Subject: Serving robots for public canteens

Dear design office,

We buy equipment for the canteens and restaurants of hospitals, universities and town halls. Staff walk too far with full trays. We are preparing a framework tender for 3,000 restaurant delivery robots a year: a self-driving machine with three trays and a touchscreen, which staff load in the kitchen and guests unload at the table.

It carries 40 kg in all, spread evenly over the trays. Each tray must take a 400 x 300 mm serving tray, with 150 mm of height for dishes. It drives at 1.2 m/s and stops from that speed within 0.7 m. It must turn on the spot in a 700 mm aisle and stay under 1,500 mm tall, so that staff can see over it. Two people lift it into a van, so 50 kg empty is the limit.

Floors are indoor tile and carpet, often freshly mopped, with door strips up to 10 mm high, ramps of 5 degrees and some open stairs. Drinks will be spilled on it; IP20 is enough otherwise. It needs an emergency stop to ISO 13850 that works even if the software fails.

A shift is 10 hours on one charge, and we score energy at a mean draw of 60 W. Our sites own 8 A chargers for 25.2 V lithium packs, with two-pin GX16 plugs, and docks with two sprung contacts 56 mm apart, 196 mm above the floor, with 35 mm of reach. Site technicians must be able to change the battery with hand tools.

Price counts for half the score; we expect offers below 6,000 euros each. We assume a maker with the usual workshop and contacts: machining, welding, sheet metal, presses, printing, casting and forging houses, plastics and rubber moulders, extruders, platers, electronics assembly and catalogue suppliers.

Kind regards,
Purchasing, public catering

## Design

## What a full robot asks of the floor

I budget 40 kg empty. The pieces themselves add up to nearer 44 kg, so load cases use 84 kg, or 824 N.

- **Ramp:** 824 N x sin 5° = 72 N, plus 3 % rolling resistance, makes 97 N. On wheels of 70 mm radius that is 3.4 N m each.
- **Braking:** at 1.5 m/s², 1.2 m/s takes 0.48 m. With 0.1 s of reaction it is 0.60 m. The force is 126 N.
- **Trays:** 13.3 kg each, plus a 100 N hand on the front edge.
- **Energy:** 60 W x 10 h = 600 Wh.

## Layout

| Question | Chosen | Alternative, and why it loses |
|---|---|---|
| Drive wheels | Two at mid-length, four castors | At the rear: the front lies about 450 mm ahead of the axle, so the turning circle exceeds 900 mm |
| Grip | Each drive wheel shares a rocking arm with a front castor | Springs: 97 N of pull at a wet friction of 0.4 needs 243 N on the tyres. Set for that, they leave 149 N of an empty 40 kg robot's 392 N on the castors |
| Motor | Gearless hub motor | Gearmotor in line with the wheel: only 36 mm is free between arm and battery cradle |
| Tray support | A pillar on each side | Rear mast: 3 x 130 N x 0.25 m = 98 N m at its foot. With side pillars the trays' middles lie within 28 mm of the feet, which gives 3 N m |
| Seeing low things | One lidar, a depth camera, two range sensors | A second lidar costs more, and the price counts for half the score |

The base is 477 mm wide. The top tray's rear corners sweep the largest circle, 634 mm across.

## Keeping the tyres on the floor

The arm pivots 66 mm ahead of the axle. Driving forward, the castor's wheel trails to 80 mm ahead of the pivot, so the tyre takes 80/146 = 55 % of the pivot's load, empty or full. Overall the tyres carry about 40 %, or 330 N loaded. The ramp then needs a friction of at least 97/330 = 0.29, and somewhat more because the slope shifts load to the rear castors. Rubber stops end the travel at 5.6° each way, which moves the tyre 11 mm against the castors.

Each motor gives 6 N m continuously and 17 N m at peak. The axle stands still in two 6003 bearings' inner rings. Its flats sit in a milled slot of the arm, so the arm takes the motor's reaction.

## Pillars that step outward

Low down, each pillar must pass inside the base's rim. Above the lowest tray it steps out 16 mm, so the upper trays are 420 mm wide instead of 388 within the same overall width.

Inside each pillar stands a 40 x 12 mm steel core. I estimate that the loaded frame sways sideways at 6 Hz. Aluminium, with a third of the stiffness, would give about 3.5 Hz. It would also save nearly 5 kg, but the mass limit allows steel and steel is cheaper.

A hand at the middle of a loaded upper tray's front edge puts about 790 N across each of a bracket's two M5 screws, which stand 26 mm apart. At 8 kN of clamp and a friction of 0.15, the joint holds 1,200 N. That needs metal on metal, so a bare cast boss passes through the plastic cover to the core. Near a corner, 141 mm off the middle, the thin tray passes most of the hand's load to one bracket, which makes up to about 1,250 N. That is too much, so M6 screws, with a taller boss and cover slot, have to be worked out.

Trays are 2.5 mm aluminium. A plastic with a thirtieth of the stiffness would need about 7.8 mm for equal bending.

## Spills, stairs and stopping

The top cover's lip hangs outside a raised kerb, so drinks run down outside the boards. Its three screws have sealing washers.

The lidar looks through a slot 157 mm above the floor and misses drops. The range sensors look 30° down through the same slot, at the floor up to 1.29 m ahead. I count on 0.8 m of warning.

The stop button has two contacts, one for each of two relays in series. The controller brakes for 0.8 s; after 0.9 to 1.8 s either relay cuts the drive supply, whatever the software does. A resistor then brakes the motors without power.

## Pieces and processes at 3,000 a year

| Pieces | Material | Process and what it asks |
|---|---|---|
| Skirt, belly pan, top cover, lidar bay | ABS | Injection moulding: draft, even walls |
| Pillar, arch and head covers, rear band, grilles | PC-ABS | Injection moulding; seams where the pull changes |
| Swing arms, rotor drums, end covers, tray brackets | Aluminium A380 | Die casting; arms, drums and covers have stock on machined seats |
| Chassis plate 4 mm, deck 3 mm, pillar feet, neck, stop hooks | Steel S235 | Laser cut, bent where needed; plate and deck painted, the rest zinc plated |
| Battery, lidar, camera and floor-sensor brackets, cross beam | Steel DC01, 2 mm | Laser cut and bent |
| Pillar cores, arm hangers | Steel S235 | Bent flat bar, drilled |
| Trays, head carrier | Aluminium 5052 | Laser cut and bent |
| Crossbar, axle clamps, heat sink | Aluminium 6063 | Sawn bar; extruded profile |
| Axles, pivot pins | Steel C45 | Turned, ground |
| Deck posts | Free-cutting steel | Turned |
| Tyres | Natural rubber | Moulded onto the drum |
| Tray mats | Silicone | Die cut |

Arm, foot and tray bracket each fit both sides, which saves tools and spares.

Bought in are stators and magnet rings, bearings, castors, battery, computer, display, sensors, stop button and switches.

## Cables

Head power and the stop loop climb the left core; picture and USB climb the right. The core leaves 7 mm for them inside the cover. Each motor's leads leave through the hollow axle, flex in a 135 mm bow beside the arm's pivot, and are gripped at both ends, so the plugs do not move.

## Assembly and service

Posts, hangers, arms and motors go onto the chassis plate first, then castors and lidar. The deck follows with both pillar feet, then the boards, skirt and rear band. The pillar frame drops into its feet: two dowels in each core set height and lean, and four M6 screws on each side clamp it. The head's back, pillar covers, top cover and screen follow, then battery, belly pan and trays.

The battery comes out downward after six pan screws and four cradle screws. The robot must stand on a lift or lie down for this.

## Check against the brief

The model that follows lacks four changes asked for below, which hold up its release: larger bracket screws, spring brakes with an immediate cut of the drive supply, a stop button on top and range sensors behind.

- **40 kg on three trays:** missed with a hand at an upper tray's corner; the bracket joints hold 1,200 N against 790 N at the middle of the edge, but about 1,250 N at the corner. They need the larger screws, then a test of the whole.
- **Serving tray 400 x 300 mm:** met; the smallest mat is 469 x 375 mm.
- **150 mm for dishes:** met; the least is about 180 mm, under the arch.
- **1.2 m/s:** to be tested.
- **Stop within 0.7 m:** 0.60 m calculated on the level, with a friction of 126/330 = 0.38; to be tested on wet tile. Down a 5° ramp it would need 0.60, so the controller holds the robot to 0.7 m/s on the ramps on its map. With a friction of 0.38, 126 N less 72 N of slope then stops it in 0.45 m.
- **700 mm aisle:** met, 634 mm.
- **Height:** met, 1,330 mm, or about 1,360 mm with the stop button on top.
- **Mass:** 40 to 44 kg, which leaves nearly 6 kg for the spring brakes; to be weighed with them.
- **10 mm strips:** dry, an estimated 185 N against 226 N of grip, to be tested. Missed from standstill on a wet floor; it needs a run-up. The controller backs off and takes it unaided, but only once range sensors watch behind it; to be tested with full glasses.
- **5° ramp:** 3.4 N m of 6 N m; grip to be tested.
- **Carpet:** not shown. At 6 N m each the motors pull 171 N, or 21 % of the full weight; the carpet's rolling resistance, and the draw it adds, have to be measured.
- **Stairs:** 0.8 m of warning against 0.60 m, forward only; to be tested. Missed backward: nothing watches the floor behind, so the controller bars reversing within 1 m of the stairs on its map. Range sensors must watch floor and people behind, at the dock too; their view has to be worked out.
- **Spills, IP20:** to be tested.
- **Emergency stop:** missed. It has two channels, which share one cable; assessment to ISO 13850 to follow. The standard asks for yellow behind the button, so the plate there is painted yellow. If faulty software keeps driving, the cut can take 1.8 s, or 2.2 m, before the resistor starts to brake. The button must cut the supply at once and let a spring brake of 3 N m grip each drive wheel in the resistor's stead: 2 x 3 N m / 0.07 m = 86 N, plus 25 N of rolling resistance, stops the full robot in 0.67 m with 0.1 s of reaction. The brakes alone would take 0.82 m, so on smooth tile, which resists less, 3 N m may be too little. Harder braking could tip a robot with only its top tray loaded, so the torque has to be worked out for both cases, then tested; the brakes' room, hand release and current, within the 60 W, have to be worked out.
- **10 h at 60 W:** the pack must hold 600 / 0.8 = 750 Wh when new, to last a shift at 80 % of its capacity. It holds 25.2 V x 30 Ah = 756 Wh, which leaves 605 Wh by then; to be tested with an aged pack. One of 25.6 Ah would last only 8.6 h. The 42 cells, 21.7 mm across and 70 mm high, take 154 x 132 mm of the 240 x 180 x 89 mm case.
- **Chargers and dock:** connections met; GX16 socket, rated 10 A against 8 A, and contacts 56 mm apart at 196 mm, about 26 mm ahead of the base's rearmost edge, within the 35 mm of reach. The robot still backs onto the dock without a rearward sensor; docking is to be tested once the range sensors asked for above watch behind it.
- **Battery change with hand tools:** met: ten M4 screws, with the robot laid down where there is no lift.
- **Below 6,000 euros:** not costed. Gearless motors, a single lidar, steel cores and shared left and right pieces serve it.

Two more weak spots can't stay. There is no parking brake: without power the loaded robot rolls down a 5° ramp at an estimated 0.6 m/s, so it must not be parked there. The spring brakes must hold it, with 86 N against 72 N. A push above about 28 N on the stop button rocks the empty robot on its arms, as far as the rubber stops. At about 50 N it tips over the front castors, so the hump behind the head must rise level with it and carry the button on top, clear of microphones and upward camera, to be pressed downward. That adds some 30 mm of height. How the hump leaves its mould, and where the contacts find room below the button, have to be worked out.

design.py (build123d, millimetres) builds the pieces and their assembly, and ends with product, the parts list, where each made piece names the folder of its shop programs. Its other words: bodies: what moves as one, the first standing still; joins: how the copies of a body hold; joints: a tree, each at 0 in the pose drawn; stops: copies that meet at the end of a range; rolls: how it runs on the floor; order: each copy with the way it comes from, and how far; show: about six seconds of the product at work; along: threaded on before the wire is fixed; carries: the load of its use; yearly: how many are made in a year; spec: the ratings, loads, sizes and flows of such a product; drives: what moves each axis; tools: tool points with their payload; harnesses: wires and cables with their ends, holds and runs, cut to length. Part 1 of 4:

FILE: design.py
"""Three-tray restaurant delivery robot. The front looks toward -y; the origin lies on the floor between the drive wheels."""

import math
from functools import cache

from build123d import *


SIDES = (1, -1)  # the robot's left (+x) and right
WALL = 2.5  # moulded covers
CORNER_R = WALL / 2  # inside corners between moulded walls
SEAM = 0.5
DRAFT = 1
SHUT_OFF = 3  # lean of edges along which a mould's halves shut on each other
K_FACTOR = 0.38
BRUSH_R = 0.4  # outlines of blanks that are too large to tumble are brushed round
CLEAR = {3: 3.4, 4: 4.5, 5: 5.5, 6: 6.6}  # clearance holes to ISO 273
CLINCH = {4: (5.4, 7.9, 2), 5: (6.4, 8.7, 2), 6: (8.7, 11, 4)}  # clinch nuts: hole, body, height
SUNK_HEAD = 2.24  # countersunk heads to ISO 10642, in diameters
PILOT = 2.3  # for thread-forming screws of 2.9


def grid(dx, dy, x=0, y=0):
    return [(x + i * dx / 2, y + j * dy / 2) for i in SIDES for j in SIDES]


# Base. In plan: straight sides, bowed ends and round corners, all growing toward the floor
BASE_TOP, SKIRT_BOTTOM, SKIRT_WALL = 248, 38, 4
KERB_IN, KERB_T, KERB_TOP, LIP_IN, LIP_T = 2.4, 2.2, BASE_TOP + 2, 0.3, 1.7  # the top cover's lip hangs outside a kerb, so that spills run off
LID_TOP, LID_R, LID_BLEND_W, LID_BLEND_H = KERB_TOP + WALL, 2, 10, 6  # the top cover rises toward each pillar
BASE_HALF, BASE_FRONT, BASE_REAR = 225, 248, 246
BOW_R, FRONT_R, REAR_R = 700, 68, 68
SIDE_TAPER, FRONT_TAPER, REAR_TAPER = 1.5, 2.7, 2.5
BULGE = 8  # bumper and wheel housings stand out by this
BULGE_EDGE = [(-300, 90), (-188, 90, 25), (-136, 201, 28), (-56, 201, 25), (4, 134, 25), (300, 134)]  # y, z, radius
BULGE_ROOT = [(-300, 113), (-198, 113, 25), (-148, 223, 35), (-48, 223, 25), (12, 154, 25), (300, 154)]
SLOT_FLOOR, SLOT_ROOF, SLOT_FLOOR_END, SLOT_ROOF_END = 146, 168, -181, -163
NOTCH_TOP_W, NOTCH_LOW_W, NOTCH_Z, NOTCH_Y, NOTCH_TILT = 131, 99, 218, -235, 20
WINDOW_W, WINDOW_H, WINDOW_Z, WINDOW_T = 66, 19, 233, 2
KNEE_Z, HEEL_Y, BAND_Z, BAND_Y, BAND_RIM = 233, 12, 158.5, 166, 11.5  # the white foot and rear band
FOOT_KERB_Y = 66  # ahead of this, spills drain down outside the deck, past the wheel
PANEL_W, PANEL_H, PANEL_Y, PANEL_Z = 230, 56, 234, 204  # recessed service panel
PAN_Z, PAN_TOP, PAN_INSET, PAN_FLARE = 20, 42, 13, 8

# Pillars and arch, in a frame that leans with them: x across, y from the front face back, z up the pillar
LEAN, PILLAR_Y, PILLAR_D, PILLAR_T = 7.5, -45, 95, 24
PILLAR_IN, JOG, JOG_RUN, JOG_LOW, JOG_HIGH = 198, 16, 32, 141, 678
PILLAR_EDGE_R, PILLAR_EYE, PILLAR_EYE_D = 5, (PILLAR_IN + 13, 0, 34), 5
ARCH_UNDER, ARCH_TOP, ARCH_PEAK, SHOULDER, SHOULDER_R = 814, 884, 120, 820, 16
GREY_SEAM, GREY_GAP, WHITE_SEAM = 799.5, 0.4, 812.5
COLLAR_LOW, COLLAR_R, COLLAR_OUT, TRIM_T = 799, 45, 25, 2
CORE_W, CORE_T, CORE_R, CORE_FOOT, CORE_TIP = 40, 12, 24, -56, 110
SCREW_ROWS, SCREW_SPAN = (20, 116, 198, 280, 634, 658, 733, 756), 53
CORE_SCREWS = [(PILLAR_D / 2, 615), (PILLAR_D / 2, SCREW_ROWS[-2])]
COVER_PEG, COVER_PEG_D, COVER_FLOAT = (PILLAR_D / 2, 368), 4, 1  # a peg sets the inner cover on the core at mid-height; its screws and the slots behind brackets let it grow
TRAY_SLOTS, TRAY_SLOT_W, TRAY_SLOT_H = (476, 508, 655, 725, 775), 36, 10  # spare tray places above the floor, with room for the moulding's scatter

# Trays: underside above the floor, middle ahead of the brackets, width, length
TRAYS = [(312, 9, 388, 482), (598, 52, 420, 504), (847, 52, 420, 504)]
TRAY_KG = 13.3  # a third of the rated 40 kg
TRAY_T, TRAY_R, SIDE_LIP, END_LIP, MAT_T = 2.5, 62, 16, 11.5, 2
LIP_END_R, CORNER_CUT, CORNER_CUT_R = 6, 47, 35  # the metal ends 8 inside each corner of the soft mat
BRACKET_L, BRACKET_OUT, BRACKET_H, BRACKET_T, BRACKET_TIP, BRACKET_DRAFT, BRACKET_DROP, BRACKET_PITCH = 84, 48, 27, 3, 0.8, 4, 15, 26
BRACKET_HOLE = 5.2  # close on the M5 screws, class 10.9, tightened to 8 kN
SEAT_W, SEAT_H, SEAT_OUT, SEAT_DRAFT = BRACKET_PITCH + 8, 8, 3, 7  # a cast boss, left bare, seats each bracket on the core, clear of the cover
TRAY_SCREW_OUT, TRAY_SCREW_PITCH, BRACKET_BOSS = 26, 58, 3  # from the bracket's back, and apart

# Head, in a frame on the middle of its face: x across, y up the face, z out of it
HEAD_Y, HEAD_Z, HEAD_LEAN = 38, 1195, 15
HEAD_W, HEAD_H, HEAD_R, FRAME_D, HEAD_D, BACK_INSET = 178, 279, 38, 58, 76, 9
BUMP_W, BUMP_D, BUMP_TOP, BUMP_LOW, BUMP_ROOT = 136, 112, 128, 66, 15
GLASS_T, GLASS_RIM = 2, 2
EAR_L, EAR_W, EAR_V, EAR_D, GRILLE_T = 68, 25, 44, 31, 1.4
MIC_HOLE, MIC_PORT = 1.5, 0.5
PINHOLE_D, PINHOLE_V = 2, -50  # low on the left side wall, in line with the grille

# Hub motor, about its own axis z, which points outboard
TYRE_D, TYRE_W, TRACK = 140, 46, 390
DRUM_R, DRUM_BORE, DRUM_HALF, END_T, HUB_R = 60, 54, 19, 3, 22
BEARING_BORE, BEARING_D, BEARING_W, BEARING_AT = 17, 35, 10, 12  # 6003-2RS to ISO 15
BEARING_SEAT = BEARING_D - 0.02  # N7
MAGNET_R, MAGNET_HALF, POLES, STATOR_R, STACK, TEETH = 49, 13, 30, 48.3, 22, 27
TOOTH_W, COIL_ENDS = 5, [(33.5, 7.6), (45, 10.2)]  # each coil of 30 turns widens with its slots: radius and width at both ends
COVER_SCREW_R, COVER_SCREWS, DRUM_TAP, SPIGOT_H, SPIGOT_T = 57, 6, 8, 2.5, 3
AXLE_SEAT, AXLE_COLLAR, AXLE_FLATS, AXLE_BORE, BORE_END = 20, 22, 12, 7.5, 1
JOURNAL, STATOR_SEAT = BEARING_BORE - 0.01, AXLE_SEAT + 0.04  # ground to g6, on which the standing inner rings slide, and to s6
WAVE_D, WAVE_BORE, WAVE_T, WAVE_H = 21.6, 17.8, 0.5, 0.8  # the wave washer that preloads both bearings
COLLAR_AT, STATOR_AT, STATOR_HUB_R, STATOR_WEB, YOKE_BORE_R = WAVE_H - BEARING_AT, -2, 15.5, 4, 29  # the stator's hub stands against the axle's collar
HALL_AT, HALL_T, LINK_R = -16.4, 1.2, 36
KEY_W, KEY_L, KEY_AT, KEYWAY_DEEP = 6, 10, 4.5, 3.5  # DIN 6885 A
LEAD_SLOT_W, LEAD_SLOT_L, LEAD_SLOT_AT = 7, 10, -4.5  # opens through the collar, beside the stator's hub
LEAD_D = 5  # the motor's leads in their sleeve
LEAD_IN = 0.5

# Suspension: each arm rocks on its pin between a drive wheel and a front castor, so that the tyres keep their share of any load
AXLE_Z = TYRE_D / 2
ARM_X, ARM_W, ARM_LOW, ARM_TOP, ARM_WALL, ARM_STOCK = 146, 30, 66, 88, 4, 0.3
ARM_DRAFT, POCKET_DRAFT, CORE_DRAFT, ARM_CORE_D = 1.3, 2.8, 1.7, 3.7
TAIL_END, TAIL_LOW, TAIL_TOP = 52, 68, 74
NOSE_T, NOSE_BOSS_D, NOSE_BOSS_H, RISER_FRONT, RISER_REAR = 5.5, 11.5, 10.5, -131.5, -116  # the castor's pad, and the step up to it
NOSE_RIB_T, NOSE_RIB_H = 3, 24
AXLE_END, FLATS_END = ARM_X - ARM_W / 2 - TRACK / 2, ARM_X + ARM_W / 2 - TRACK / 2
AXLE_SLOT, AXLE_SLOT_TOP = BEARING_BORE + 0.04, AXLE_Z + AXLE_FLATS / 2  # milled parallel to the pivot's bore, it sets the wheel's toe
PIVOT_Y, PIVOT_Z, PIN_D, PIN_PLAY, PIN_HEAD, PIN_HEAD_T = -66, 77, 8, 0.04, 11, 2.5
CLIP_GROOVE, CLIP_T, PIN_TIP, PIN_CENTRE = 7, 0.9, 3, 2  # DIN 6799
BUSH_D, BUSH_L, BUSH_FLANGE, BUSH_FLANGE_T, ARM_PLAY = 10, 9.5, 15, 1, 0.5
HANGER_T, HANGER_L, HANGER_PITCH = 3, 40, 20
HANGER_W = ARM_W + 2 * (BUSH_FLANGE_T + ARM_PLAY + HANGER_T)
HANGER_PINS, HANGER_PIN_D, HANGER_PIN_L, HANGER_PIN_HOLE = [(11, 13), (-11, -13)], 5, 10, 5.03  # two dowels square each hanger to the chassis
HANGER_SLOT_L = 6  # the second dowel stands in a slot that points at the first
CLAMP_W, CLAMP_H, CLAMP_PITCH, CLAMP_BOSS = 48, 12, 30, 11
BUFFER_D, BUFFER_H, BUFFER_STUD, BUFFER_Y = 15, 15, 6, 40
HOOK_W, HOOK_T, HOOK_Y, HOOK_Z, HOOK_SCREWS = 40, 3, 63, 39, (80, 94)
DROOP, BUMP = -5.6, 5.6  # the tyre moves 11 each way against the four castors

# Chassis
PLATE_Z, PLATE_T, DECK_T, THIN_T = 100, 4, 3, 2
PLATE_TOP, DECK_Z, DECK_TOP = PLATE_Z + PLATE_T, SLOT_ROOF, SLOT_ROOF + DECK_T
DECK_HALF, DECK_REAR, TAB_X, TAB_W, TAB_Z = 201, 205, 101, 22, 196
FOOT_LUG_X, FOOT_LUG_W, FOOT_LUG_T, FOOT_LUG_DRAFT, HIGH_LUG_Y, LOW_LUG_Y = 186, 14, 1.4, 0.55, 100, 152  # each white foot has two lugs, screwed down from above
DECK_EAR_X, DECK_EAR_Y = 222, 30  # backs the white foot's heel
POST_D, POST_TAP, POST_X, POST_ROWS = 14, 15, 155, (115, -98)
POSTS = [(side * POST_X, y) for side in SIDES for y in POST_ROWS]
FOOT_X, FOOT_W, FOOT_L, FOOT_T, FOOT_TOP = PILLAR_IN + WALL, 58, 256, 5, 245
FOOT_SCREWS, TONGUE_W, FOOT_RIB = grid(22, 26, 0, 219), 62, 24  # y, z
DOWEL_D, DOWEL_L, DOWELS, DOWEL_SLOT = 6, 20, (196, 238), 6.1  # each core's two dowels drop into a slot of its foot and set height and lean
GUSSET_Y, GUSSET_T, GUSSET_W, GUSSET_H, GUSSET_NOSE = 23, 4, 48, 62, 8
BEAM_L, BEAM_W, BEAM_DEEP, BEAM_SLIM, BEAM_TAPER, SOLE_SCREWS = 380, 50, 26, 13, (140, 168), grid(24, 22, 164)  # the channel that joins both feet under the deck
FRONT_CASTOR_Y, REAR_CASTOR_Y = -168, 167  # as far fore and aft as they can swivel in the belly pan
CASTORS = [(side * ARM_X, y) for side in SIDES for y in (REAR_CASTOR_Y, FRONT_CASTOR_Y)]
CASTOR_D, CASTOR_W, CASTOR_TRAIL, CASTOR_HUB, CASTOR_AXLE, CASTOR_T, CASTOR_RACE, CASTOR_RACE_H = 75, 25, 22, 30, 8, 2.5, 50, 9
CASTOR_PLATE, CASTOR_HOLES = (67, 77), (51.5, 61.5)
BATTERY, BATTERY_Z = (180, 240, 89), 30
BATTERY_RIB, BATTERY_PLUG_X, BATTERY_PLUG_Z = (26, 10), -55, 24  # the rib on its rear end holds the socket and keys the pack
CRADLE_HALF, CRADLE_L, CRADLE_FLANGE, CRADLE_SCREW_X, CRADLE_PITCH, STRAP_L, PAD_T = 95, 110, 22, 108, 84, 40, 3
LIDAR_Y, LIDAR_Z, LIDAR_W, LIDAR_HEAD, LIDAR_PITCH, LIDAR_FEET = -213, 120, 52, 50, 34, 84
DEPTH_CAMERA, CAMERA_BACK, CAMERA_PITCH, CAMERA_FOOT_Y = (80, 22, 20), -27, 44, -184
FLOOR_SENSOR, FLOOR_PITCH, FLOOR_ROW, FLOOR_LENS = (30, 24, 10), 20, 7, -6  # its screws and its lens lie so far above its middle
FLOOR_X, FLOOR_Y, FLOOR_Z, FLOOR_DIP, FLOOR_FOOT_Y = 70, -232, 169.5, 30, -205  # the lenses look down through the lidar's slot, at the floor from 130 to 1290 ahead
CABLE_HOLES, CABLE_HOLE_D, CABLE_GRIP = [(110, -90), (-110, -90)], 22, 6  # the motors' leads are gripped in chassis plate and deck
BATTERY_HOLE, DECK_HOLES = (BATTERY_PLUG_X, 166), {"lidar": (25, -72), "battery": (-82, 150)}
TIES, TIE_SLOT, TIE_PITCH = [(-52, 38, -90), (-52, -46, -90), (150, -172, 0), (-150, -172, 180), (20, -122, -90), (-82, 112, 90), (-20, -84, -90), (62, -168, -60), (-62, -168, -120)], (6, 3), 8  # bridges for cable ties: x, y, heading
TOP_LUGS, REAR_LUGS = [(140, -219), (-140, -219), (210, -75), (-210, -75)], [(130, 222), (-130, 222)]
LUG_T, LUG_W = 4, 16
SNAP_W, SNAP_T, SNAP_L, SNAP_NOSE, SNAP_LAND, SNAP_DRAFT = 15, 1.5, 12, 4, 0.6, 0.6  # four snap arms hold the top cover's front half down
CATCH_AT, CATCH_T, CATCH_GRIP, CATCH_PLAY, CATCH_SLOPE = 9.5, 4.5, 0.8, 0.2, 10  # each hooks under a catch at the end of a top lug, and lets go at a firm pull
TOP_SCREWS, BAY_SCREWS, PAN_SCREWS = [(0, 36), (115, 165), (-115, 165)], [(90, -208), (-90, -208)], [*grid(400, 200), (0, 165), (0, -165)]
TOP_SPACER, LONG_SPACER, REAR_SPACER, BAY_SPACER = 75, 70, 50, 35
SEAL, TOP_WELL = (9, 4.3, 0.8), 9.6  # nylon washers seal the top cover's screws

# Boards: size, hole pitches, and the middle of each copy
BOARD_T, BOARD_R, BOARD_HOLE, STANDOFF_L = 1.6, 3, 3.2, 12
POWER_BOARD = (130, 120), (120, 110), [(0, 118)]
DRIVER_BOARD = (72, 130), (63, 121), [(99, -10), (-99, -10)]
CONTROL_BOARD = (84, 60), (75, 51), [(0, -14)]
COMPUTER = (100, 72), (94, 66), [(0, -135)]  # Pico-ITX
HEAD_BOARD = (100, 70), (91, 61), [(0, 8)]
MIC_BOARD, MIC_SCREW_X, MICS = (112, 30), 50, [(x, 0) for x in (-40, -28, -16, 16, 28, 40)]
MIC_SCREWS = [(side * MIC_SCREW_X, 0) for side in SIDES]
BOARD_Z = DECK_Z + STANDOFF_L
SINK_W, SINK_L, SINK_H, SINK_BASE, SINK_PITCH, CHIP_H = 60, 42, 16, 4, 51, 3
FAN_W, FAN_T, FAN_PITCH = 40, 10, 32
SWITCH_CUT, SOCKET_D = (19.2, 13), 16  # rocker switch 21 x 15, socket GX16
SWITCH_X, RELEASE_X, SOCKET_X, CONTACT_X, CONTACT_D, CONTACT_T, CONTACT_L, PANEL_ROW = 72, -76, -51, 28, 18, 3, 12, 196
RESISTOR, RESISTOR_FLANGE, RESISTOR_PITCH, RESISTOR_TAG, RESISTOR_AT = (27, 65, 24), (47.5, 3.5), (37, 35), 44, (-116, 108)

# The nets on each socket of the boards, from pin 1 on
DRIVE_PINS, CAN_PINS, USB_PINS = "GND VM", "+12V GND CANH CANL ARMED", "VBUS USB_DM USB_DP GND"
CONTROL_PINS, HEAD_PINS = "+12V GND ENABLE STOP_SENSE PACK_SENSE SOCKET_SENSE DOCK_SENSE ARMED", "+12V GND STOP_A STOP_B"
FLOOR_PINS = {"left": "+5V GND LEFT_RX LEFT_TX", "right": "+5V GND RIGHT_RX RIGHT_TX"}
SOCKETS = {
    "Power board": {"J1": "GND PACK", "J2": DRIVE_PINS, "J3": DRIVE_PINS, "J4": "VSW SWITCH SOCKET GND DOCK GND", "J5": "+12V_PC GND", "J6": CONTROL_PINS, "J7": HEAD_PINS, "J8": "BRAKE GND PULL CLEAR"},
    "Driver board": {"J1": DRIVE_PINS, "J2": "U V W", "J3": "+5V GND HALL_A HALL_B HALL_C ENC_A ENC_B", "J4": CAN_PINS},
    "Control board": {"J1": CONTROL_PINS, "J2": CAN_PINS, "J3": CAN_PINS, "J4": "+5V GND LIDAR_RX LIDAR_TX", "J5": USB_PINS, "J6": " ".join(FLOOR_PINS.values())},
    "Head board": {"J1": HEAD_PINS, "J2": "+12V STOP_A +12V STOP_B", "J3": USB_PINS, "J4": "+5V TOUCH_DM TOUCH_DP GND", "J5": "+5V CAMERA_DM CAMERA_DP GND",
                   "J6": "+3V3 GND MIC_CLK MIC_1 MIC_2 MIC_3", "J7": "LEFT_P LEFT_N", "J8": "RIGHT_P RIGHT_N"},
}

# Inside arch and head
CORE_TOP = ARCH_UNDER + WALL + CORE_T
CROSSBAR_L, CROSSBAR_SCREWS, ARCH_SCREW_X = 330, (122, 152), 137
LANES = {"supply": (1, 58, 165), "picture": (-1, 58, 178), "touch": (-1, 38, 160)}  # each pillar cable: side, y on the core, x on the foot
CLIP_ROWS, CLIP_FOOT_Y, CLIP_BAR_X, CLIP_BORE, CLIP_H = (120, 230, 365, 500, 635, 760), -78, 85, 4.5, 3.2
ROOF_SCREW_X, WELL_DEEP = 174, 10.5
NECK_W, NECK_T, NECK_TOP, NECK_FEET, NECK_SCREWS = 136, 4, -62, grid(106, 18, 0, PILLAR_D / 2 + 2), grid(106, 24, 0, -82)
NECK_WINDOW = (44, 20, 6, 0, -81)
HEAD_SCREWS = grid(158, 130, 0, 35)
LCD = (143, 229, 5)  # 10.1 inch panel
STOP_V, STOP_HOLE, STOP_PLATE_T, TAPE_T = (BUMP_TOP + BUMP_LOW) / 2, 16.2, 1, 0.1
GATE_PAD_W, GATE_PAD_H = 18, 2.5  # a flat for the gate on the head back's lower rim, inside the arch
CARRIER_HALF, CARRIER_LOW, CARRIER_T, CARRIER_RIB, SHELF_W, LENS_D, UP_CAMERA_PITCH = 68, -104, 3, 20, 116, 12, 24
BACK_SCREWS = [(side * 53, -2) for side in SIDES]  # head back to carrier
SHELF_DROP = WALL + PAD_T - 1 + BOARD_T + STANDOFF_L - CARRIER_T
SPEAKER, SPEAKER_PITCH = (56, 24, 14), 64

PILLAR = Pos(0, PILLAR_Y, BASE_TOP) * Rot(-LEAN, 0, 0)
HEAD = Pos(0, HEAD_Y, HEAD_Z) * Rot(90 - HEAD_LEAN, 0, 0)
NOTCH = Pos(0, NOTCH_Y, WINDOW_Z) * Rot(90 - NOTCH_TILT, 0, 0)
RIM = Pos(0, 0, ARCH_TOP) * Rot(90 - math.degrees(math.atan(COLLAR_OUT / (ARCH_TOP - COLLAR_LOW))), 0, 0)
CROWN = Pos(0, HEAD_H / 2, 0) * Rot(HEAD_LEAN - 90, 0, 0) * Pos(0, 36, 0)  # on the level top of the head, in its frame
ON = (Align.CENTER, Align.CENTER, Align.MIN)
UNDER = (Align.CENTER, Align.CENTER, Align.MAX)


def tan(angle):
    return math.tan(math.radians(angle))


def spot(frame, x, y, z):
    return list((frame * Pos(x, y, z)).position)


def way(frame, x, y, z):
    return list((frame * Pos(x, y, z)).position - frame.position)


def facing(point, direction):
    return Location(Plane(tuple(point), z_dir=tuple(direction)))


def pillar_middle(z):
    """y of the pillar's middle at a height."""
    return PILLAR_Y + PILLAR_D / 2 / math.cos(math.radians(LEAN)) + (z - BASE_TOP) * tan(LEAN)


def on_pillar(y, z):
    """A place of the side view, in the pillar's frame."""
    return tuple(spot(PILLAR.inverse(), 0, y, z)[1:])


def outline(*corners):
    """A polygon; a third number rounds that corner."""
    with BuildSketch() as sketch:
        Polygon(*[c[:2] for c in corners], align=None)
        for c in corners:
            if len(c) > 2:
                fillet(sketch.vertices().sort_by_distance((c[0], c[1], 0))[0], c[2])
    return sketch.sketch


def track(*corners):
    """An open line; a third number rounds that corner."""
    with BuildLine() as line:
        FilletPolyline(*[c[:2] for c in corners], radius=[c[2] for c in corners[1:-1]])
    return line.wire()


def both_sides(corners):
    return [*corners, *[(-c[0], *c[1:]) for c in reversed(corners)]]


def rounded(w, h, r, x=0, y=0):
    with BuildSketch() as sketch:
        with Locations((x, y)):
            RectangleRounded(w, h, r)
    return sketch.sketch


def pill(length, width, rotation=0):
    with BuildSketch() as sketch:
        SlotOverall(length, width, rotation=rotation)
    return sketch.sketch


def prism(sketch, axis, start, end):
    """A sketch in (y, z), (x, z) or (x, y), drawn out along the third axis."""
    plane, direction = {"x": (Plane.YZ.offset(start), (1, 0, 0)), "y": (Plane.XZ.offset(-start), (0, 1, 0)), "z": (Plane.XY.offset(start), (0, 0, 1))}[axis]
    with BuildPart() as part:
        extrude(plane * sketch, amount=end - start, dir=direction)
    return part.part


def blend(*sections):
    """A ruled loft through placed sketches."""
    with BuildPart() as part:
        loft([s.face() for s in sections], ruled=True)
    return part.part


def turned(*corners):
    """A solid of revolution about z from (radius, z) corners."""
    with BuildPart() as part:
        revolve(Plane.XZ * outline(*corners), Axis.Z)
    return part.part


def peg(d, start, end, draft=DRAFT):
    """A drafted round along z: d across at start, growing toward end."""
    return turned((0, start), (d / 2, start), (d / 2 + abs(end - start) * tan(draft), end), (0, end))


def block(x0, x1, y0, y1, z0, z1):
    return Solid.make_box(x1 - x0, y1 - y0, z1 - z0, Plane((x0, y0, z0)))


def other_hand(piece):
    with BuildPart() as part:
        add(piece)
        mirror(about=Plane.YZ, mode=Mode.REPLACE)
    return part.part


def holes(places, d, depth=None):
    """Drills the piece in hand along z of each place: right through, or so deep to both sides."""
    with Locations(*places):
        Cylinder(d / 2, 2 * (depth or 400), mode=Mode.SUBTRACT)


def well(place, depth, bore, floor, hole):
    """A moulded screw well in the piece in hand, sunk along -z of its place on the outer face."""
    add(place * peg(bore + 3.6, -depth, -1))
    add(place * peg(bore, floor - depth, 1), mode=Mode.SUBTRACT)
    holes([place], hole, depth + 1)


def bend_gain(t, angle=90):
    """What each leg gains over its length in the flat, at an inside radius of one thickness."""
    return 2 * t * tan(abs(angle) / 2) - math.radians(abs(angle)) * (1 + K_FACTOR) * t / 2


def folded(flat, t, bends, place, brushed=False):
    """Sheet metal. Each bend (from, to, angle) folds what lies to the right of its line; outer bends come first."""
    sheet = prism(flat, "z", 0, t)
    if brushed:
        sheet = sheet.fillet(BRUSH_R, [edge for side in sheet.faces().filter_by(Plane.XY) for edge in side.outer_wire().edges()])
    for a, b, angle in bends:
        line = Vector(b) - Vector(a)
        frame, half = Location(Plane(Vector(a), x_dir=line, z_dir=(0, 0, 1))), math.radians(abs(angle)) * (1 + K_FACTOR) * t / 2
        hinge, sheet = Axis((0, half, 2 * t if angle > 0 else -t), (-math.copysign(1, angle), 0, 0)), frame.inverse() * sheet
        flange = (Pos(0, 2 * half, 0) * (sheet & block(-0.1, line.length + 0.1, -300, -half, -300, 300))).rotate(hinge, abs(angle))
        section = Face(Wire.make_polygon([(0, half, 0), (line.length, half, 0), (line.length, half, t), (0, half, t)]))
        knuckle = Solid.revolve(section.fillet_2d(BRUSH_R, section.vertices()) if brushed else section, abs(angle), hinge)
        sheet = frame * (sheet - block(-0.1, line.length + 0.1, -300, half, -300, 300) + knuckle + flange)
    return place * sheet


def fold_x(x, y0, y1, angle):
    """The two bends at +x and -x that fold the outer ends."""
    return [((x, y0), (x, y1), angle), ((-x, y1), (-x, y0), angle)]


def fold_y(y, x0, x1, angle, outward=1):
    return [((x1, y), (x0, y), angle) if outward > 0 else ((x0, y), (x1, y), angle)]


# ---------------------------------------------------------------- outer bodies, which the covers are cut from
def plan_curves(z, out):
    """The base's plan at a height without its right side and corners, grown by out: bow, corner, side, corner, bow, each a function of 0 to 1."""
    drop, ends = BASE_TOP - z, []
    half = BASE_HALF + drop * tan(SIDE_TAPER) + out
    for sign, reach, taper, corner in ((-1, BASE_FRONT, FRONT_TAPER, FRONT_R), (1, BASE_REAR, REAR_TAPER, REAR_R)):
        big, small = BOW_R + half - BASE_HALF, corner + half - BASE_HALF
        centre, turn = reach + drop * tan(taper) + out - big, math.asin((half - small) / (big - small))
        arc = lambda x, y, r, a, b, s=sign: lambda t: (x + r * math.sin(a + (b - a) * t), s * (y + r * math.cos(a + (b - a) * t)))
        ends.append((arc(0, centre, big, 0, turn), arc(half - small, centre + (big - small) * math.cos(turn), small, turn, math.pi / 2)))
    (front_bow, front_corner), (rear_bow, rear_corner) = ends
    side = lambda t: (half, front_corner(1)[1] * (1 - t) + rear_corner(1)[1] * t)
    return [lambda t: front_bow(2 * t - 1), front_corner, side, lambda t: rear_corner(1 - t), lambda t: rear_bow(1 - 2 * t)]


def plan(z, out, at=None):
    """The base's plan at height z as a face, lying at height at."""
    points = [[(*curve(t), z if at is None else at) for t in (0, 0.5, 1)] for curve in plan_curves(z, out)]
    points += [[(-x, y, h) for x, y, h in reversed(row)] for row in points[3:0:-1]]
    return Face(Wire([Edge.make_line(p[0], p[2]) if k % 4 == 2 else Edge.make_three_point_arc(*p) for k, p in enumerate(points)]))


@cache
def crease_height(corners):
    """Height of a crease of the side view, as a function of y."""
    points = sorted({tuple(e @ (k / 8))[:2] for e in track(*corners).edges() for k in range(9)})
    return lambda y: next(a[1] + (b[1] - a[1]) * (y - a[0]) / (b[0] - a[0]) for a, b in zip(points, points[1:]) if a[0] <= y < b[0])


def crease(height, out):
    """A line round the base whose height changes along the sides."""
    rows = []
    for k, count in enumerate((8, 16, 48, 8, 8)):
        heights = [height(plan_curves(BAND_Z, 0)[k](i / count)[1]) for i in range(count + 1)]
        rows.append([(*plan_curves(z, out)[k](i / count), z) for i, z in enumerate(heights)])
    rows += [[(-x, y, z) for x, y, z in reversed(row)] for row in rows[3:0:-1]]
    return Wire([Edge.make_spline([Vector(p) for p in row], parameters=list(range(len(row)))) for row in rows])


@cache
def skirt_body(inset, low, top):
    lines = [(lambda y: low, BULGE), (crease_height(tuple(BULGE_EDGE)), BULGE), (crease_height(tuple(BULGE_ROOT)), 0), (lambda y: top, 0)]
    body = Solid.make_loft([crease(height, out - inset) for height, out in lines], ruled=True)
    return Solid(Shell([Face(face.outer_wire()) if face.is_planar else face for face in body.faces()])).fix()


def upper_body(inset, low, top):
    return blend(plan(low, -inset), plan(top, -inset))


def notch_body(grow):
    """The scoop in the base's front edge that the depth camera looks out of."""
    flare, half = (NOTCH_TOP_W - NOTCH_LOW_W) / 2 / (BASE_TOP - NOTCH_Z), NOTCH_LOW_W / 2
    sections = []
    for out in (-grow, 45):
        x, low = half - 7 + 0.6 * out + grow, NOTCH_Z - WINDOW_Z - grow - out * tan(NOTCH_TILT + 4)
        sections.append(NOTCH * Pos(0, 0, out) * outline(*both_sides([(x, low, 5 + grow), (x + 40 * flare, low + 100)])))
    return blend(*sections)


def slot_body():
    """The lidar's slot, opening a little toward the front."""
    rise = (SLOT_FLOOR_END + 320) * tan(0.6)
    return prism(outline((SLOT_FLOOR_END, SLOT_FLOOR + 0.5, 3), (SLOT_ROOF_END + 2, SLOT_ROOF - 0.5, 1.5), (-320, SLOT_ROOF - 0.3 + rise), (-320, SLOT_FLOOR + 0.5 - rise)), "x", -300, 300)


def foot_corners(gap):
    """Side view of the white foot's lower edge."""
    return [(PILLAR_Y - gap, KNEE_Z - gap / 3, 25 + gap), (HEEL_Y - gap / 2, BAND_Z - gap, 20 + gap)]


def rail(out, low, high):
    """A line up the left pillar, out from its inner face, through both joggles."""
    off = out - WALL - CORE_T / 2
    x, shift = PILLAR_IN + out, off * math.tan(math.atan(JOG / JOG_RUN) / 2)
    return [(x, low), (x, JOG_LOW - shift, CORE_R - off), (x + JOG, JOG_LOW + JOG_RUN - shift, CORE_R + off),
            (x + JOG, JOG_HIGH + shift, CORE_R + off), (x, JOG_HIGH + JOG_RUN + shift, CORE_R - off), (x, high)]


def flank(inset):
    """The outer face of the left pillar and shoulder, from under the foot to the peak."""
    corners, slope = rail(PILLAR_T - inset, -150, SHOULDER), math.atan2(ARCH_TOP - SHOULDER, PILLAR_IN + PILLAR_T - ARCH_PEAK)
    x = corners[0][0]
    return [(x + (JOG_LOW + 150) * tan(SIDE_TAPER), -150), *[(*c[:2], 20 + way * inset) for c, way in zip(corners[1:5], (1, -1, -1, 1))],
            (x, SHOULDER - inset * math.tan((math.pi / 2 - slope) / 2), SHOULDER_R - inset),
            (ARCH_PEAK - inset * math.tan(slope / 2), ARCH_TOP - inset, 10 - inset)]


@cache
def portal(inset):
    """All that lies within the white outer faces."""
    return prism(outline(*both_sides(flank(inset))), "y", -80, 280)


def channel_section(inset, reach):
    """Across a pillar: x out from its inner face, y from its front face back."""
    lean = lambda x: (PILLAR_T - x) * tan(0.6) + inset
    return outline((inset, lean(inset), PILLAR_EDGE_R - inset), (reach, lean(reach)), (reach, PILLAR_D - lean(reach)), (inset, PILLAR_D - lean(inset), PILLAR_EDGE_R - inset))


@cache
def channel_body(inset, low=-40, high=GREY_SEAM + 30):
    with BuildPart() as part:
        sweep(Pos(PILLAR_IN, 0, low) * channel_section(inset, PILLAR_T + 4 + inset), Plane.XZ * track(*rail(0, low, high)))
    return part.part


def collar_body(inset):
    """The cradle that sweeps forward round the head's chin, and runs on under the arch."""
    sections = []
    for y, half, low in ((-32, ARCH_PEAK - 35, COLLAR_LOW), (1, ARCH_PEAK - 2, COLLAR_LOW), (PILLAR_D + 9, ARCH_PEAK - 14, COLLAR_LOW + 4)):
        corners = [(half - inset, low + inset, COLLAR_R - inset), (half - inset + 120 * tan(DRAFT), low + 120)]
        sections.append(Plane.XZ.offset(-y) * outline(*both_sides(corners)))
    return blend(*sections)


@cache
def arch_body(inset):
    """The arch as a trough that is open upward and outward."""
    x, under, top, radius = PILLAR_IN + inset, ARCH_UNDER + inset, ARCH_TOP + 10 + inset, CORE_R - CORE_T / 2 - WALL + inset
    lean = lambda z: (ARCH_UNDER - z) * tan(0.6) + inset
    with BuildPart() as part:
        add(prism(outline(*both_sides([(x, under, radius), (x, 770), (260, 770), (260, top)])), "y", -20, 120))
        add(prism(outline((lean(760), 760), (PILLAR_D - lean(760), 760), (PILLAR_D - lean(920), 920), (lean(920), 920)), "x", -270, 270), mode=Mode.INTERSECT)
        fillet([e for e in part.edges() if abs(e.center().X) < x + 1 and e.center().Z < under + 1 and abs(e.center().Y - PILLAR_D / 2) > 20], PILLAR_EDGE_R - inset)
        with BuildPart():
            add(collar_body(inset))
            rear = PILLAR_D - PILLAR_EDGE_R - 2 - inset
            add(prism(outline((-50, 780), (rear - 8, 780), (rear, ARCH_UNDER + 5), (rear, top - 2), (-50, top - 2)), "x", -150, 150), mode=Mode.INTERSECT)
        chin = lambda: ShapeList(e for e in part.edges() if abs(e.center().X) < ARCH_PEAK and 2 * PILLAR_EDGE_R < e.center().Y < rear and e.center().Z < under + 0.1)
        fillet([e for e in chin() if e.center().Z < under - 0.1], CORNER_R + WALL - inset)
        if not inset:
            fillet(chin().group_by(Axis.Z, tol_digits=2)[-1], CORNER_R)
    return part.part


def head_section(depth, inset):
    """Across the head at a depth behind its face. Its top runs level."""
    grow, rise = min(depth, FRAME_D) * tan(DRAFT) - inset, min(depth, FRAME_D) * (tan(HEAD_LEAN) - tan(DRAFT))
    return Pos(0, rise / 2, -depth) * rounded(HEAD_W + 2 * grow, HEAD_H + 2 * grow + rise, HEAD_R + grow)


@cache
def back_body(inset):
    """The head's white back, with the hump for the stop button."""
    with BuildPart() as part:
        add(blend(head_section(FRAME_D - inset, inset * 0.6), head_section(HEAD_D - inset, BACK_INSET + inset * 0.6)))
        fillet(part.edges().group_by(Axis.Z)[0], 6 - inset)
        with BuildPart() as hump:
            rows = [(HEAD_D - 5, BUMP_W + 4, BUMP_ROOT - 7 + 1.8 * inset, BUMP_TOP + 1.5), (BUMP_D - inset, BUMP_W, BUMP_LOW + 0.3 * inset, BUMP_TOP)]
            add(blend(*[Pos(0, 0, -d) * rounded(w - 2 * inset, top - inset - low, 14 - inset, y=(top - inset + low) / 2) for d, w, low, top in rows]))
            fillet(hump.edges().group_by(Axis.Z)[0], 3.5 - inset)
        fillet(part.edges(Select.NEW), CORNER_R + inset)
    return part.part


# ---------------------------------------------------------------- covers of the base
def white_zone(gap):
    """Where the white feet and rear band take the skirt's place."""
    return prism(outline((PILLAR_Y - gap - (BASE_TOP + 30 - KNEE_Z) * tan(SHUT_OFF), BASE_TOP + 30), *foot_corners(gap), (330, BAND_Z - gap), (330, BASE_TOP + 30)), "x", -330, 330)


def window_opening():
    return blend(*[Plane.XZ.offset(-NOTCH_Y + out) * Pos(0, WINDOW_Z) * pill(WINDOW_W + out * 0.06, WINDOW_H - 1 + out * 0.06) for out in (-9, 85)])


def lug(x, y, top, grow=0, high=0):
    """A tab inside the skirt's rim."""
    outward = (math.copysign(1, x), 0) if abs(x) > abs(y) else (0, math.copysign(1, y))
    tab = Pos(x + 15 * outward[0], y + 15 * outward[1]) * pill(30 + LUG_W + 2 * grow, LUG_W + 2 * grow, 90 * abs(outward[1]))
    return prism(tab & plan(top, grow + 1 - SKIRT_WALL, 0), "z", top - LUG_T, top + high)


def lug_places():
    return [Pos(x, y, KERB_TOP) for x, y in TOP_LUGS] + [Pos(x, y, BAND_Z - SEAM) for x, y in REAR_LUGS]


def snap_places():
    """On each top lug, with x pointing inward."""
    return [Pos(x, y, KERB_TOP) * Rot(0, 0, 90 + math.copysign(90, x) if abs(x) > abs(y) else 90) for x, y in TOP_LUGS]


def lug_catch():
    with BuildPart() as catch:
        with BuildSketch(Plane.XY.offset(-LUG_T)) as root:
            with Locations((CATCH_AT - CATCH_T / 2, 0)):
                Rectangle(CATCH_T, SNAP_W)
        extrude(amount=LUG_T / 4)
        extrude(root.sketch, amount=SNAP_L - LUG_T, dir=(0, 0, -1), taper=SNAP_DRAFT)
    return catch.part


def snap_arm():
    """A blade with three barbs. A gusset stands over each, down to the level of the top cover's lip, so that a slide can draw out under the lip."""
    face, tip, lean, end = CATCH_AT + CATCH_PLAY, CATCH_AT - CATCH_GRIP, tan(SNAP_DRAFT), SNAP_L + SNAP_NOSE
    root, throat, middle = KERB_TOP - BASE_TOP - SEAM, SNAP_L + CATCH_PLAY, face + SNAP_T / 2
    crest = throat + (face - tip) * tan(CATCH_SLOPE)
    barb = outline((face + throat * lean, -throat), (tip, -crest), (tip, -crest - SNAP_LAND), (middle, -end), (middle, -throat))
    gusset = outline((tip, 0), (tip, -root), (middle, tip - middle - root), (middle, 0))
    with BuildPart() as arm:
        with BuildSketch():
            with Locations((middle, 0)):
                Rectangle(SNAP_T, SNAP_W)
        extrude(amount=end, dir=(0, 0, -1), taper=SNAP_DRAFT)
        add(prism(outline((tip, -crest - SNAP_LAND), (tip, -end), (middle, -end)), "y", -SNAP_W, SNAP_W), mode=Mode.SUBTRACT)
        with GridLocations(0, SNAP_W / 3, 1, 3):
            add([prism(side, "y", -SNAP_T / 2, SNAP_T / 2) for side in (barb, gusset)])
    return arm.part


@cache
def lid_plan(inset):
    """The base's top, set in from its edge. Its rear half is narrower, so that the top cover passes between the pillars."""
    half = BASE_HALF - BAND_RIM - inset
    with BuildSketch() as sketch:
        add(plan(BASE_TOP, -inset, 0))
        add(outline(*both_sides([(240, -280), (240, 0), (half, 0), (half, BAND_Y), (half - 100 * tan(2 * DRAFT), BAND_Y + 100)])), mode=Mode.INTERSECT)
        add(Pos(0, 0, -BASE_TOP) * (plan(BASE_TOP, 10) & notch_body(inset)), mode=Mode.SUBTRACT)
    return sketch.sketch


def kerb(low):
    return prism(lid_plan(KERB_IN) - lid_plan(KERB_IN + KERB_T), "z", low, KERB_TOP)


@cache
def make_skirt():
    with BuildPart() as skirt:
        add(skirt_body(0, SKIRT_BOTTOM, BASE_TOP))
        add(skirt_body(SKIRT_WALL, SKIRT_BOTTOM - 2, BASE_TOP + 2) - notch_body(SKIRT_WALL), mode=Mode.SUBTRACT)
        add(kerb(BASE_TOP - 1))
        for opening in (notch_body(0), window_opening(), slot_body(), white_zone(SEAM)):
            add(opening, mode=Mode.SUBTRACT)
        for place in lug_places():
            add(lug(*place.position))
        add([place * lug_catch() for place in snap_places()])
        with Locations(*lug_places()):
            CounterSinkHole(CLEAR[4] / 2, 4.5, LUG_T + 1, 90)
    return skirt.part


def make_sensor_window():
    with BuildPart() as window:
        extrude(pill(WINDOW_W + 10, WINDOW_H + 6), amount=WINDOW_T)
    return window.part


def band_wedge(inset):
    """Side view of the rear band; its top has draft toward the rear."""
    fall = 130 * tan(0.6)
    return prism(outline((BAND_Y - inset, BAND_Z - 2 * inset), (BAND_Y + 130, BAND_Z - 2 * inset), (BAND_Y + 130, BASE_TOP + 0.4 - fall - inset), (BAND_Y - inset, BASE_TOP + 0.4 - inset)), "x", -300, 300)


def band_body(inset):
    recess = blend(*[Plane.XZ.offset(inset - PANEL_Y - out) * rounded(PANEL_W + 2 * inset + out / 3, PANEL_H + 2 * inset + out / 3, 8 + inset + out / 6, y=PANEL_Z) for out in (0, 30)])
    with BuildPart() as part:
        add(upper_body(inset, BAND_Z - 10, BASE_TOP + 10) & band_wedge(inset))
        if inset == WALL:
            fillet(part.faces().sort_by(Axis.Z)[-1].edges().sort_by(Axis.Y)[1:], CORNER_R)
        add(recess, mode=Mode.SUBTRACT)
        fillet(part.edges(Select.NEW), WALL - inset / 2)
        fillet(part.faces().filter_by(Plane.XZ).sort_by(Axis.Y)[-1].edges(), CORNER_R + inset / 2)
    return part.part


def on_panel(x, z=PANEL_ROW, out=0):
    return Location(Plane((x, PANEL_Y + out, z), x_dir=(1, 0, 0), z_dir=(0, 1, 0)))


def make_rear_band():
    with BuildPart() as band:
        add(band_body(0))
        add(band_body(WALL), mode=Mode.SUBTRACT)
        add(prism(lid_plan(KERB_IN + KERB_T), "z", BASE_TOP - 6, BASE_TOP + 5), mode=Mode.SUBTRACT)
        add(kerb(BASE_TOP - 1) & Pos(0, 0, 1.6) * band_wedge(0))
        for side in SIDES:
            holes([on_panel(side * TAB_X, TAB_Z)], CLEAR[4] + 0.5, 4)
            holes([on_panel(side * CONTACT_X)], CLEAR[5], 4)
        holes([on_panel(SOCKET_X)], SOCKET_D + 0.2, 4)
        with Locations(on_panel(SWITCH_X), on_panel(RELEASE_X)):
            Box(*SWITCH_CUT, 8, mode=Mode.SUBTRACT)
        for k in range(-4, 5):  # air outlets
            add(on_panel(22 * k, PANEL_Z + 17) * prism(pill(17, 4), "z", -4, 1), mode=Mode.SUBTRACT)
    return band.part


def pillar_room(grow, z):
    """Round the left pillar, at a height."""
    return Pos(PILLAR_IN + 30, pillar_middle(z), z) * rounded(60 + 2 * grow, PILLAR_D + 1 + 2 * grow, PILLAR_EDGE_R + grow)


def lid_body(inset, down):
    """The top cover as a solid, so far in from the base's edge and down from its own top."""
    top = LID_TOP - down
    with BuildPart() as part:
        add(prism(lid_plan(inset), "z", BASE_TOP + SEAM - down, top))
        if not down:
            fillet(part.edges().group_by(Axis.Z)[-1], LID_R)
        foot = 2 + LID_BLEND_W * (1 + WALL / LID_BLEND_H)
        rise = blend(pillar_room(foot, top - WALL), pillar_room(2, top + LID_BLEND_H)) & prism(lid_plan(inset), "z", BASE_TOP - 10, BASE_TOP + 20)
        add([rise, other_hand(rise)])
    return part.part


def make_top_cover():
    with BuildPart() as cover:
        add(lid_body(LIP_IN, 0))
        add(lid_body(LIP_IN + LIP_T, WALL), mode=Mode.SUBTRACT)
        room = prism(pillar_room(SEAM, LID_TOP + 1), "z", -20, 20)
        for shift in SIDES:  # the pillars lean
            add([Pos(0, shift * 0.7) * room, Pos(0, shift * 0.7) * other_hand(room)], mode=Mode.SUBTRACT)
        for x, y in TOP_SCREWS:
            well(Pos(x, y, LID_TOP), LID_TOP - DECK_TOP - TOP_SPACER, TOP_WELL, WALL, CLEAR[4])
        add([place * snap_arm() for place in snap_places()])
        for y in (-180, -110, -20, 70, 135, 195):  # ribs
            add(block(-170, 170, y - 0.7, y + 0.7, KERB_TOP - 2.8, KERB_TOP + 1))
        for x in (-100, -20, 20, 100):
            add(block(x - 0.7, x + 0.7, -200, 210, KERB_TOP - 2.8, KERB_TOP + 1))
    return cover.part


def pan_body(inset):
    """The belly pan with its flange as a solid, so far in from its outer face."""
    flange = PAN_TOP + inset
    with BuildPart() as part:
        add(blend(*[plan(SKIRT_BOTTOM, BULGE - PAN_INSET - inset + (z - PAN_TOP) * tan(PAN_FLARE), z) for z in (PAN_Z + inset, flange + 1)]))
        add(prism(plan(PAN_TOP + WALL, BULGE - SKIRT_WALL - 0.8 + inset, 0), "z", flange, flange + WALL))
        fillet(part.edges(Select.NEW), CORNER_R + inset)
        fillet(part.edges().group_by(Axis.Z)[0], CORNER_R + WALL - inset)
    return part.part


def make_belly_pan():
    with BuildPart() as pan:
        add(pan_body(0))
        add(pan_body(WALL), mode=Mode.SUBTRACT)
        with BuildSketch(Plane.XY.offset(PAN_Z - 1)):
            with Locations(*CASTORS):
                Circle(CASTOR_TRAIL + CASTOR_D / 2)
            with Locations(*[(side * ARM_X, FRONT_CASTOR_Y + 5) for side in SIDES]):
                Circle(CASTOR_TRAIL + CASTOR_D / 2 + 4)  # a front castor swings back as it drops
            with Locations(*[(side * (TRACK / 2 - 2), 0) for side in SIDES]):
                RectangleRounded(TYRE_W + 7, 132, 5)
            with Locations((0, -205), (0, 200)):
                with GridLocations(12, 0, 9, 1):
                    SlotOverall(36, 4, rotation=90)  # air inlets
        extrude(amount=PAN_TOP - PAN_Z, mode=Mode.SUBTRACT)
        for x, y in PAN_SCREWS:
            well(facing((x, y, PAN_Z), (0, 0, -1)), PLATE_Z - LONG_SPACER - PAN_Z, 8.6, WALL, CLEAR[4])
    return pan.part


def bay_profile(drop):
    """Floor and sloping back of the lidar's bay, from the side."""
    return [(-330, SLOT_FLOOR - drop), (SLOT_FLOOR_END + drop * 0.47, SLOT_FLOOR - drop, 3 + drop), (SLOT_ROOF_END + drop * 1.3, SLOT_ROOF - SEAM)]


def make_lidar_bay():
    with BuildPart() as bay:
        add(prism(outline(*bay_profile(0), *reversed(bay_profile(WALL))), "x", -250, 250))
        add(blend(*[plan(SLOT_FLOOR, (SLOT_FLOOR - z) * tan(0.6) - SKIRT_WALL - 0.9, z) for z in (SLOT_FLOOR - 10, SLOT_ROOF + 5)]), mode=Mode.INTERSECT)
        holes([(0, LIDAR_Y)], LIDAR_HEAD + 2)
        for x, y in BAY_SCREWS:
            well(Pos(x, y, SLOT_FLOOR), SLOT_FLOOR - PLATE_TOP - BAY_SPACER, 8.6, WALL, CLEAR[4])
    return bay.part


# ---------------------------------------------------------------- covers of the pillars and the arch
def inner_face(s):
    """x of the left pillar's inner face, s up the pillar."""
    return PILLAR_IN + JOG * (JOG_LOW + JOG_RUN / 2 < s < JOG_HIGH + JOG_RUN / 2)


def on_inner_face(y, s):
    return facing((inner_face(s), y, s), (-1, 0, 0))


def cover_screws():
    return [(PILLAR_D / 2 + side * SCREW_SPAN / 2, s) for s in SCREW_ROWS for side in SIDES]


def slot_heights():
    return [tray[0] - BRACKET_DROP for tray in TRAYS] + list(TRAY_SLOTS)

def pillar_span(top):
    """Round the left pillar, from the base up to a seam under the arch. Both ends close in toward the outside."""
    end = lambda z, lean: [(PILLAR_IN + PILLAR_T - WALL + out, z + out * tan(lean)) for out in (-PILLAR_T, 60)]
    seam = outline((PILLAR_IN - 100, -100), *end(top, -SHUT_OFF), (PILLAR_IN + 60, -100))
    base = outline((0, 0), (0, BASE_TOP), *end(BASE_TOP + SEAM, SHUT_OFF), (PILLAR_IN + 90, 0))
    return prism(seam, "y", -90, 150) - PILLAR.inverse() * prism(base, "y", -200, 200)


@cache
def make_left_inner_cover(drilled=True):
    with BuildPart() as cover:
        add(channel_body(0))
        add(channel_body(WALL), mode=Mode.SUBTRACT)
        add(portal(WALL), mode=Mode.INTERSECT)
        add(pillar_span(GREY_SEAM - GREY_GAP), mode=Mode.INTERSECT)
        for y, s in cover_screws():
            well(on_inner_face(y, s), WELL_DEEP, 6.2, 2, CLEAR[3])
        for z in slot_heights():
            high = TRAY_SLOT_H + 2 * COVER_FLOAT * (z not in TRAY_SLOTS)
            add(PILLAR.inverse() * prism(Pos(pillar_middle(z), z) * pill(TRAY_SLOT_W, high), "x", 190, 225), mode=Mode.SUBTRACT)
        for screw in CORE_SCREWS:
            add(prism(Pos(*screw) * pill(CLEAR[3] + 2 * COVER_FLOAT, CLEAR[3], 90), "x", 190, 225), mode=Mode.SUBTRACT)
        add(on_inner_face(*COVER_PEG) * turned((0, -1), (COVER_PEG_D / 2, -1), (COVER_PEG_D / 2 - 0.1, -WALL - 2.5), (COVER_PEG_D / 2 - 0.6, -WALL - 3), (0, -WALL - 3)))
        if drilled:
            holes([facing(PILLAR_EYE, (0, 1, 0))], PILLAR_EYE_D, 5)
    return cover.part


def make_right_inner_cover():
    return other_hand(make_left_inner_cover())


def foot_lugs(side):
    """Under each lug of a white foot: the high one lies on a spacer, the low one on the deck."""
    return [Pos(side * FOOT_LUG_X, HIGH_LUG_Y, DECK_TOP + FOOT_T + REAR_SPACER), Pos(side * FOOT_LUG_X, LOW_LUG_Y, DECK_TOP + (DECK_HALF - FOOT_LUG_X) * tan(FOOT_LUG_DRAFT))]


@cache
def make_left_outer_cover(drilled=True):
    half, high = pillar_middle(BASE_TOP) - PILLAR_Y, 1100
    rear = PILLAR_Y + 2 * half
    side_view = outline((pillar_middle(high) - half, high), (PILLAR_Y, BASE_TOP), *foot_corners(0), (BAND_Y - SEAM, BAND_Z), (BAND_Y - SEAM, BASE_TOP),
                        (rear, BASE_TOP, 14), (pillar_middle(high) + half, high))
    x = BASE_HALF - BAND_RIM - KERB_IN - KERB_T
    ledge = outline((x, BASE_TOP - 0.3), (x, BASE_TOP - 1.8), (BASE_HALF - 1, BASE_TOP - 2), (BASE_HALF - 1, BASE_TOP - 0.1))
    with BuildPart() as cover:
        add(portal(0))
        add(portal(WALL), mode=Mode.SUBTRACT)
        add(PILLAR.inverse() * prism(side_view, "x", 200, 260), mode=Mode.INTERSECT)
        split(bisect_by=Plane.XY.offset(WHITE_SEAM - SEAM), keep=Keep.BOTTOM)
        add(PILLAR.inverse() * prism(ledge, "y", rear + 2, BAND_Y - 1))
        add(PILLAR.inverse() * block(x, x + KERB_T, FOOT_KERB_Y, BAND_Y - 1, BASE_TOP - 1, KERB_TOP))
        add((PILLAR.inverse() * block(DECK_EAR_X + 0.3, 240, DECK_EAR_Y - 8, DECK_EAR_Y + 8, DECK_Z + 0.8, DECK_TOP - 0.8)) & portal(1))
        for place in within(PILLAR.inverse(), foot_lugs(1)):
            sections = [Plane.YZ.offset(out) * rounded(FOOT_LUG_W + 2 * out * tan(5), FOOT_LUG_T + 2 * out * tan(FOOT_LUG_DRAFT), 0.3, y=FOOT_LUG_T / 2) for out in (-FOOT_LUG_W / 2, 50)]
            add((place * blend(*sections)) & portal(1))
            if drilled:
                holes([place], CLEAR[4] + 0.5, 4)
        for y, s in cover_screws():
            add((on_inner_face(y, s) * peg(5.8, -WELL_DEEP, -PILLAR_T - 5)) & portal(1))
            add(on_inner_face(y, s) * peg(PILOT - 0.1, WALL + 0.2 - PILLAR_T - max(JOG_LOW - s, 0) * tan(SIDE_TAPER), -WELL_DEEP, 0.6), mode=Mode.SUBTRACT)
    return cover.part


def make_right_outer_cover():
    return other_hand(make_left_outer_cover())


def roof_screws():
    return [facing((x, y, ARCH_UNDER), (0, 0, -1)) for x, y in grid(2 * ROOF_SCREW_X, SCREW_SPAN, 0, PILLAR_D / 2)]


def arch_limit(inset):
    """What the grey arch may fill: under the white top, inside the white flanks and behind the collar trim."""
    (x, z, radius), peak = flank(WALL + inset)[-2:]
    with BuildPart() as part:
        add(prism(outline(*both_sides([(x - 1.2 + 120 * tan(SHUT_OFF), z - 119), (x - 1.2, z + 0.75, radius), peak])), "y", -90, 150))
        add(RIM * prism(outline(*both_sides([(ARCH_PEAK + 1 + inset + up * tan(SHUT_OFF), up) for up in (-200, 50)])), "z", -inset, 150), mode=Mode.SUBTRACT)
    return part.part


def head_notch(grow=0):
    """The head's room in collar and trim, from the front."""
    half, low = HEAD_W / 2 + 1.5 + grow, COLLAR_LOW + 4.5 - grow
    return outline(*both_sides([(half, low, HEAD_R + 1 + grow), (half + 1.5, low + 110)]))


@cache
def make_arch():
    with BuildPart() as arch:
        add(arch_body(0))
        add(arch_body(WALL), mode=Mode.SUBTRACT)
        add(arch_limit(0), mode=Mode.INTERSECT)
        split(bisect_by=Plane.XY.offset(GREY_SEAM), keep=Keep.TOP)
        add([pillar_span(GREY_SEAM), other_hand(pillar_span(GREY_SEAM))], mode=Mode.SUBTRACT)
        for place in roof_screws():
            well(place, WELL_DEEP + 8, 6.2, 2, CLEAR[3])
        holes([(side * ARCH_SCREW_X, PILLAR_D / 2, ARCH_UNDER) for side in SIDES], CLEAR[4], 5)
    return arch.part


def make_arch_top():
    seat = spot(PILLAR.inverse() * HEAD, 0, -55, -HEAD_D)[1] + 0.7
    with BuildPart() as top:
        add(portal(0))
        add(portal(WALL), mode=Mode.SUBTRACT)
        add(block(-300, 300, 0.5, PILLAR_D, WHITE_SEAM, 900), mode=Mode.INTERSECT)
        add(prism(outline(*both_sides([(HEAD_W / 2 + 2, -5), (HEAD_W / 2 + 2, seat - HEAD_D + FRAME_D), (HEAD_W / 2 + 2 - BACK_INSET, seat, 5)])), "z", 860, 900), mode=Mode.SUBTRACT)
        for place in roof_screws():
            add((place * peg(5.8, -WELL_DEEP - 8, -50)) & portal(1))
            add(place * peg(PILOT - 0.2, -33, -WELL_DEEP - 8, 0.6), mode=Mode.SUBTRACT)
    return top.part


@cache
def trim_outline():
    """The white horseshoe on the collar's rim."""
    with BuildPart() as rim:
        add(RIM.inverse() * (collar_body(0) - prism(head_notch(), "y", -50, 120)))
        add(block(-150, 150, -120, -2, -5, 0), mode=Mode.INTERSECT)
    return rim.faces().sort_by(Axis.Z)[-1]


def make_collar_trim():
    with BuildPart() as trim:
        extrude(trim_outline(), amount=TRIM_T)
    return trim.part


# ---------------------------------------------------------------- covers of the head
def ear(side):
    """On the head's side wall, x up the head."""
    return Pos(side * (HEAD_W / 2 + EAR_D * tan(DRAFT)), EAR_V, -EAR_D) * Rot(0, side * (90 - DRAFT), 0) * Rot(0, 0, 90)


def ear_opening(side):
    return ear(side) * blend(*[Pos(0, 0, z) * pill(EAR_L - 6 + z * 0.07, EAR_W - 6 + z * 0.07) for z in (-WALL, 60)])


PINHOLE = ear(1) * Pos(PINHOLE_V - EAR_V, 0)


def frame_body(inset, front, rear):
    return blend(head_section(front, inset), head_section(rear, inset))


def make_head_frame(drilled=True):
    ledge = GLASS_T + WALL
    with BuildPart() as frame:
        add(frame_body(0, 0, FRAME_D))
        chamfer(frame.edges().group_by(Axis.Z)[-1], 0.8)
        with BuildPart(mode=Mode.SUBTRACT) as hollow:
            add(frame_body(WALL, ledge, FRAME_D))
            fillet(hollow.edges().group_by(Axis.Z)[-1], CORNER_R)
        add(prism(rounded(HEAD_W - 2 * GLASS_RIM, HEAD_H - 2 * GLASS_RIM, HEAD_R - GLASS_RIM), "z", -GLASS_T, 1), mode=Mode.SUBTRACT)
        add(prism(rounded(LCD[0] + 2, LCD[1] + 2, 2), "z", -10, 1), mode=Mode.SUBTRACT)
        with Locations(*HEAD_SCREWS):
            add(peg(7.6, -FRAME_D - 6, 1 - ledge))
            add(peg(4.2, 5 - FRAME_D, 0), mode=Mode.SUBTRACT)
        holes(HEAD_SCREWS, PILOT)
        for side in SIDES:
            add(ear_opening(side), mode=Mode.SUBTRACT)
        if drilled:
            holes([CROWN * Pos(x, y) for x, y in MICS], MIC_HOLE, 5)
            holes([CROWN], LENS_D, 5)
            holes([PINHOLE], PINHOLE_D, WALL + 0.5)
    return frame.part


GATE_V = -HEAD_H / 2 - FRAME_D * tan(DRAFT)
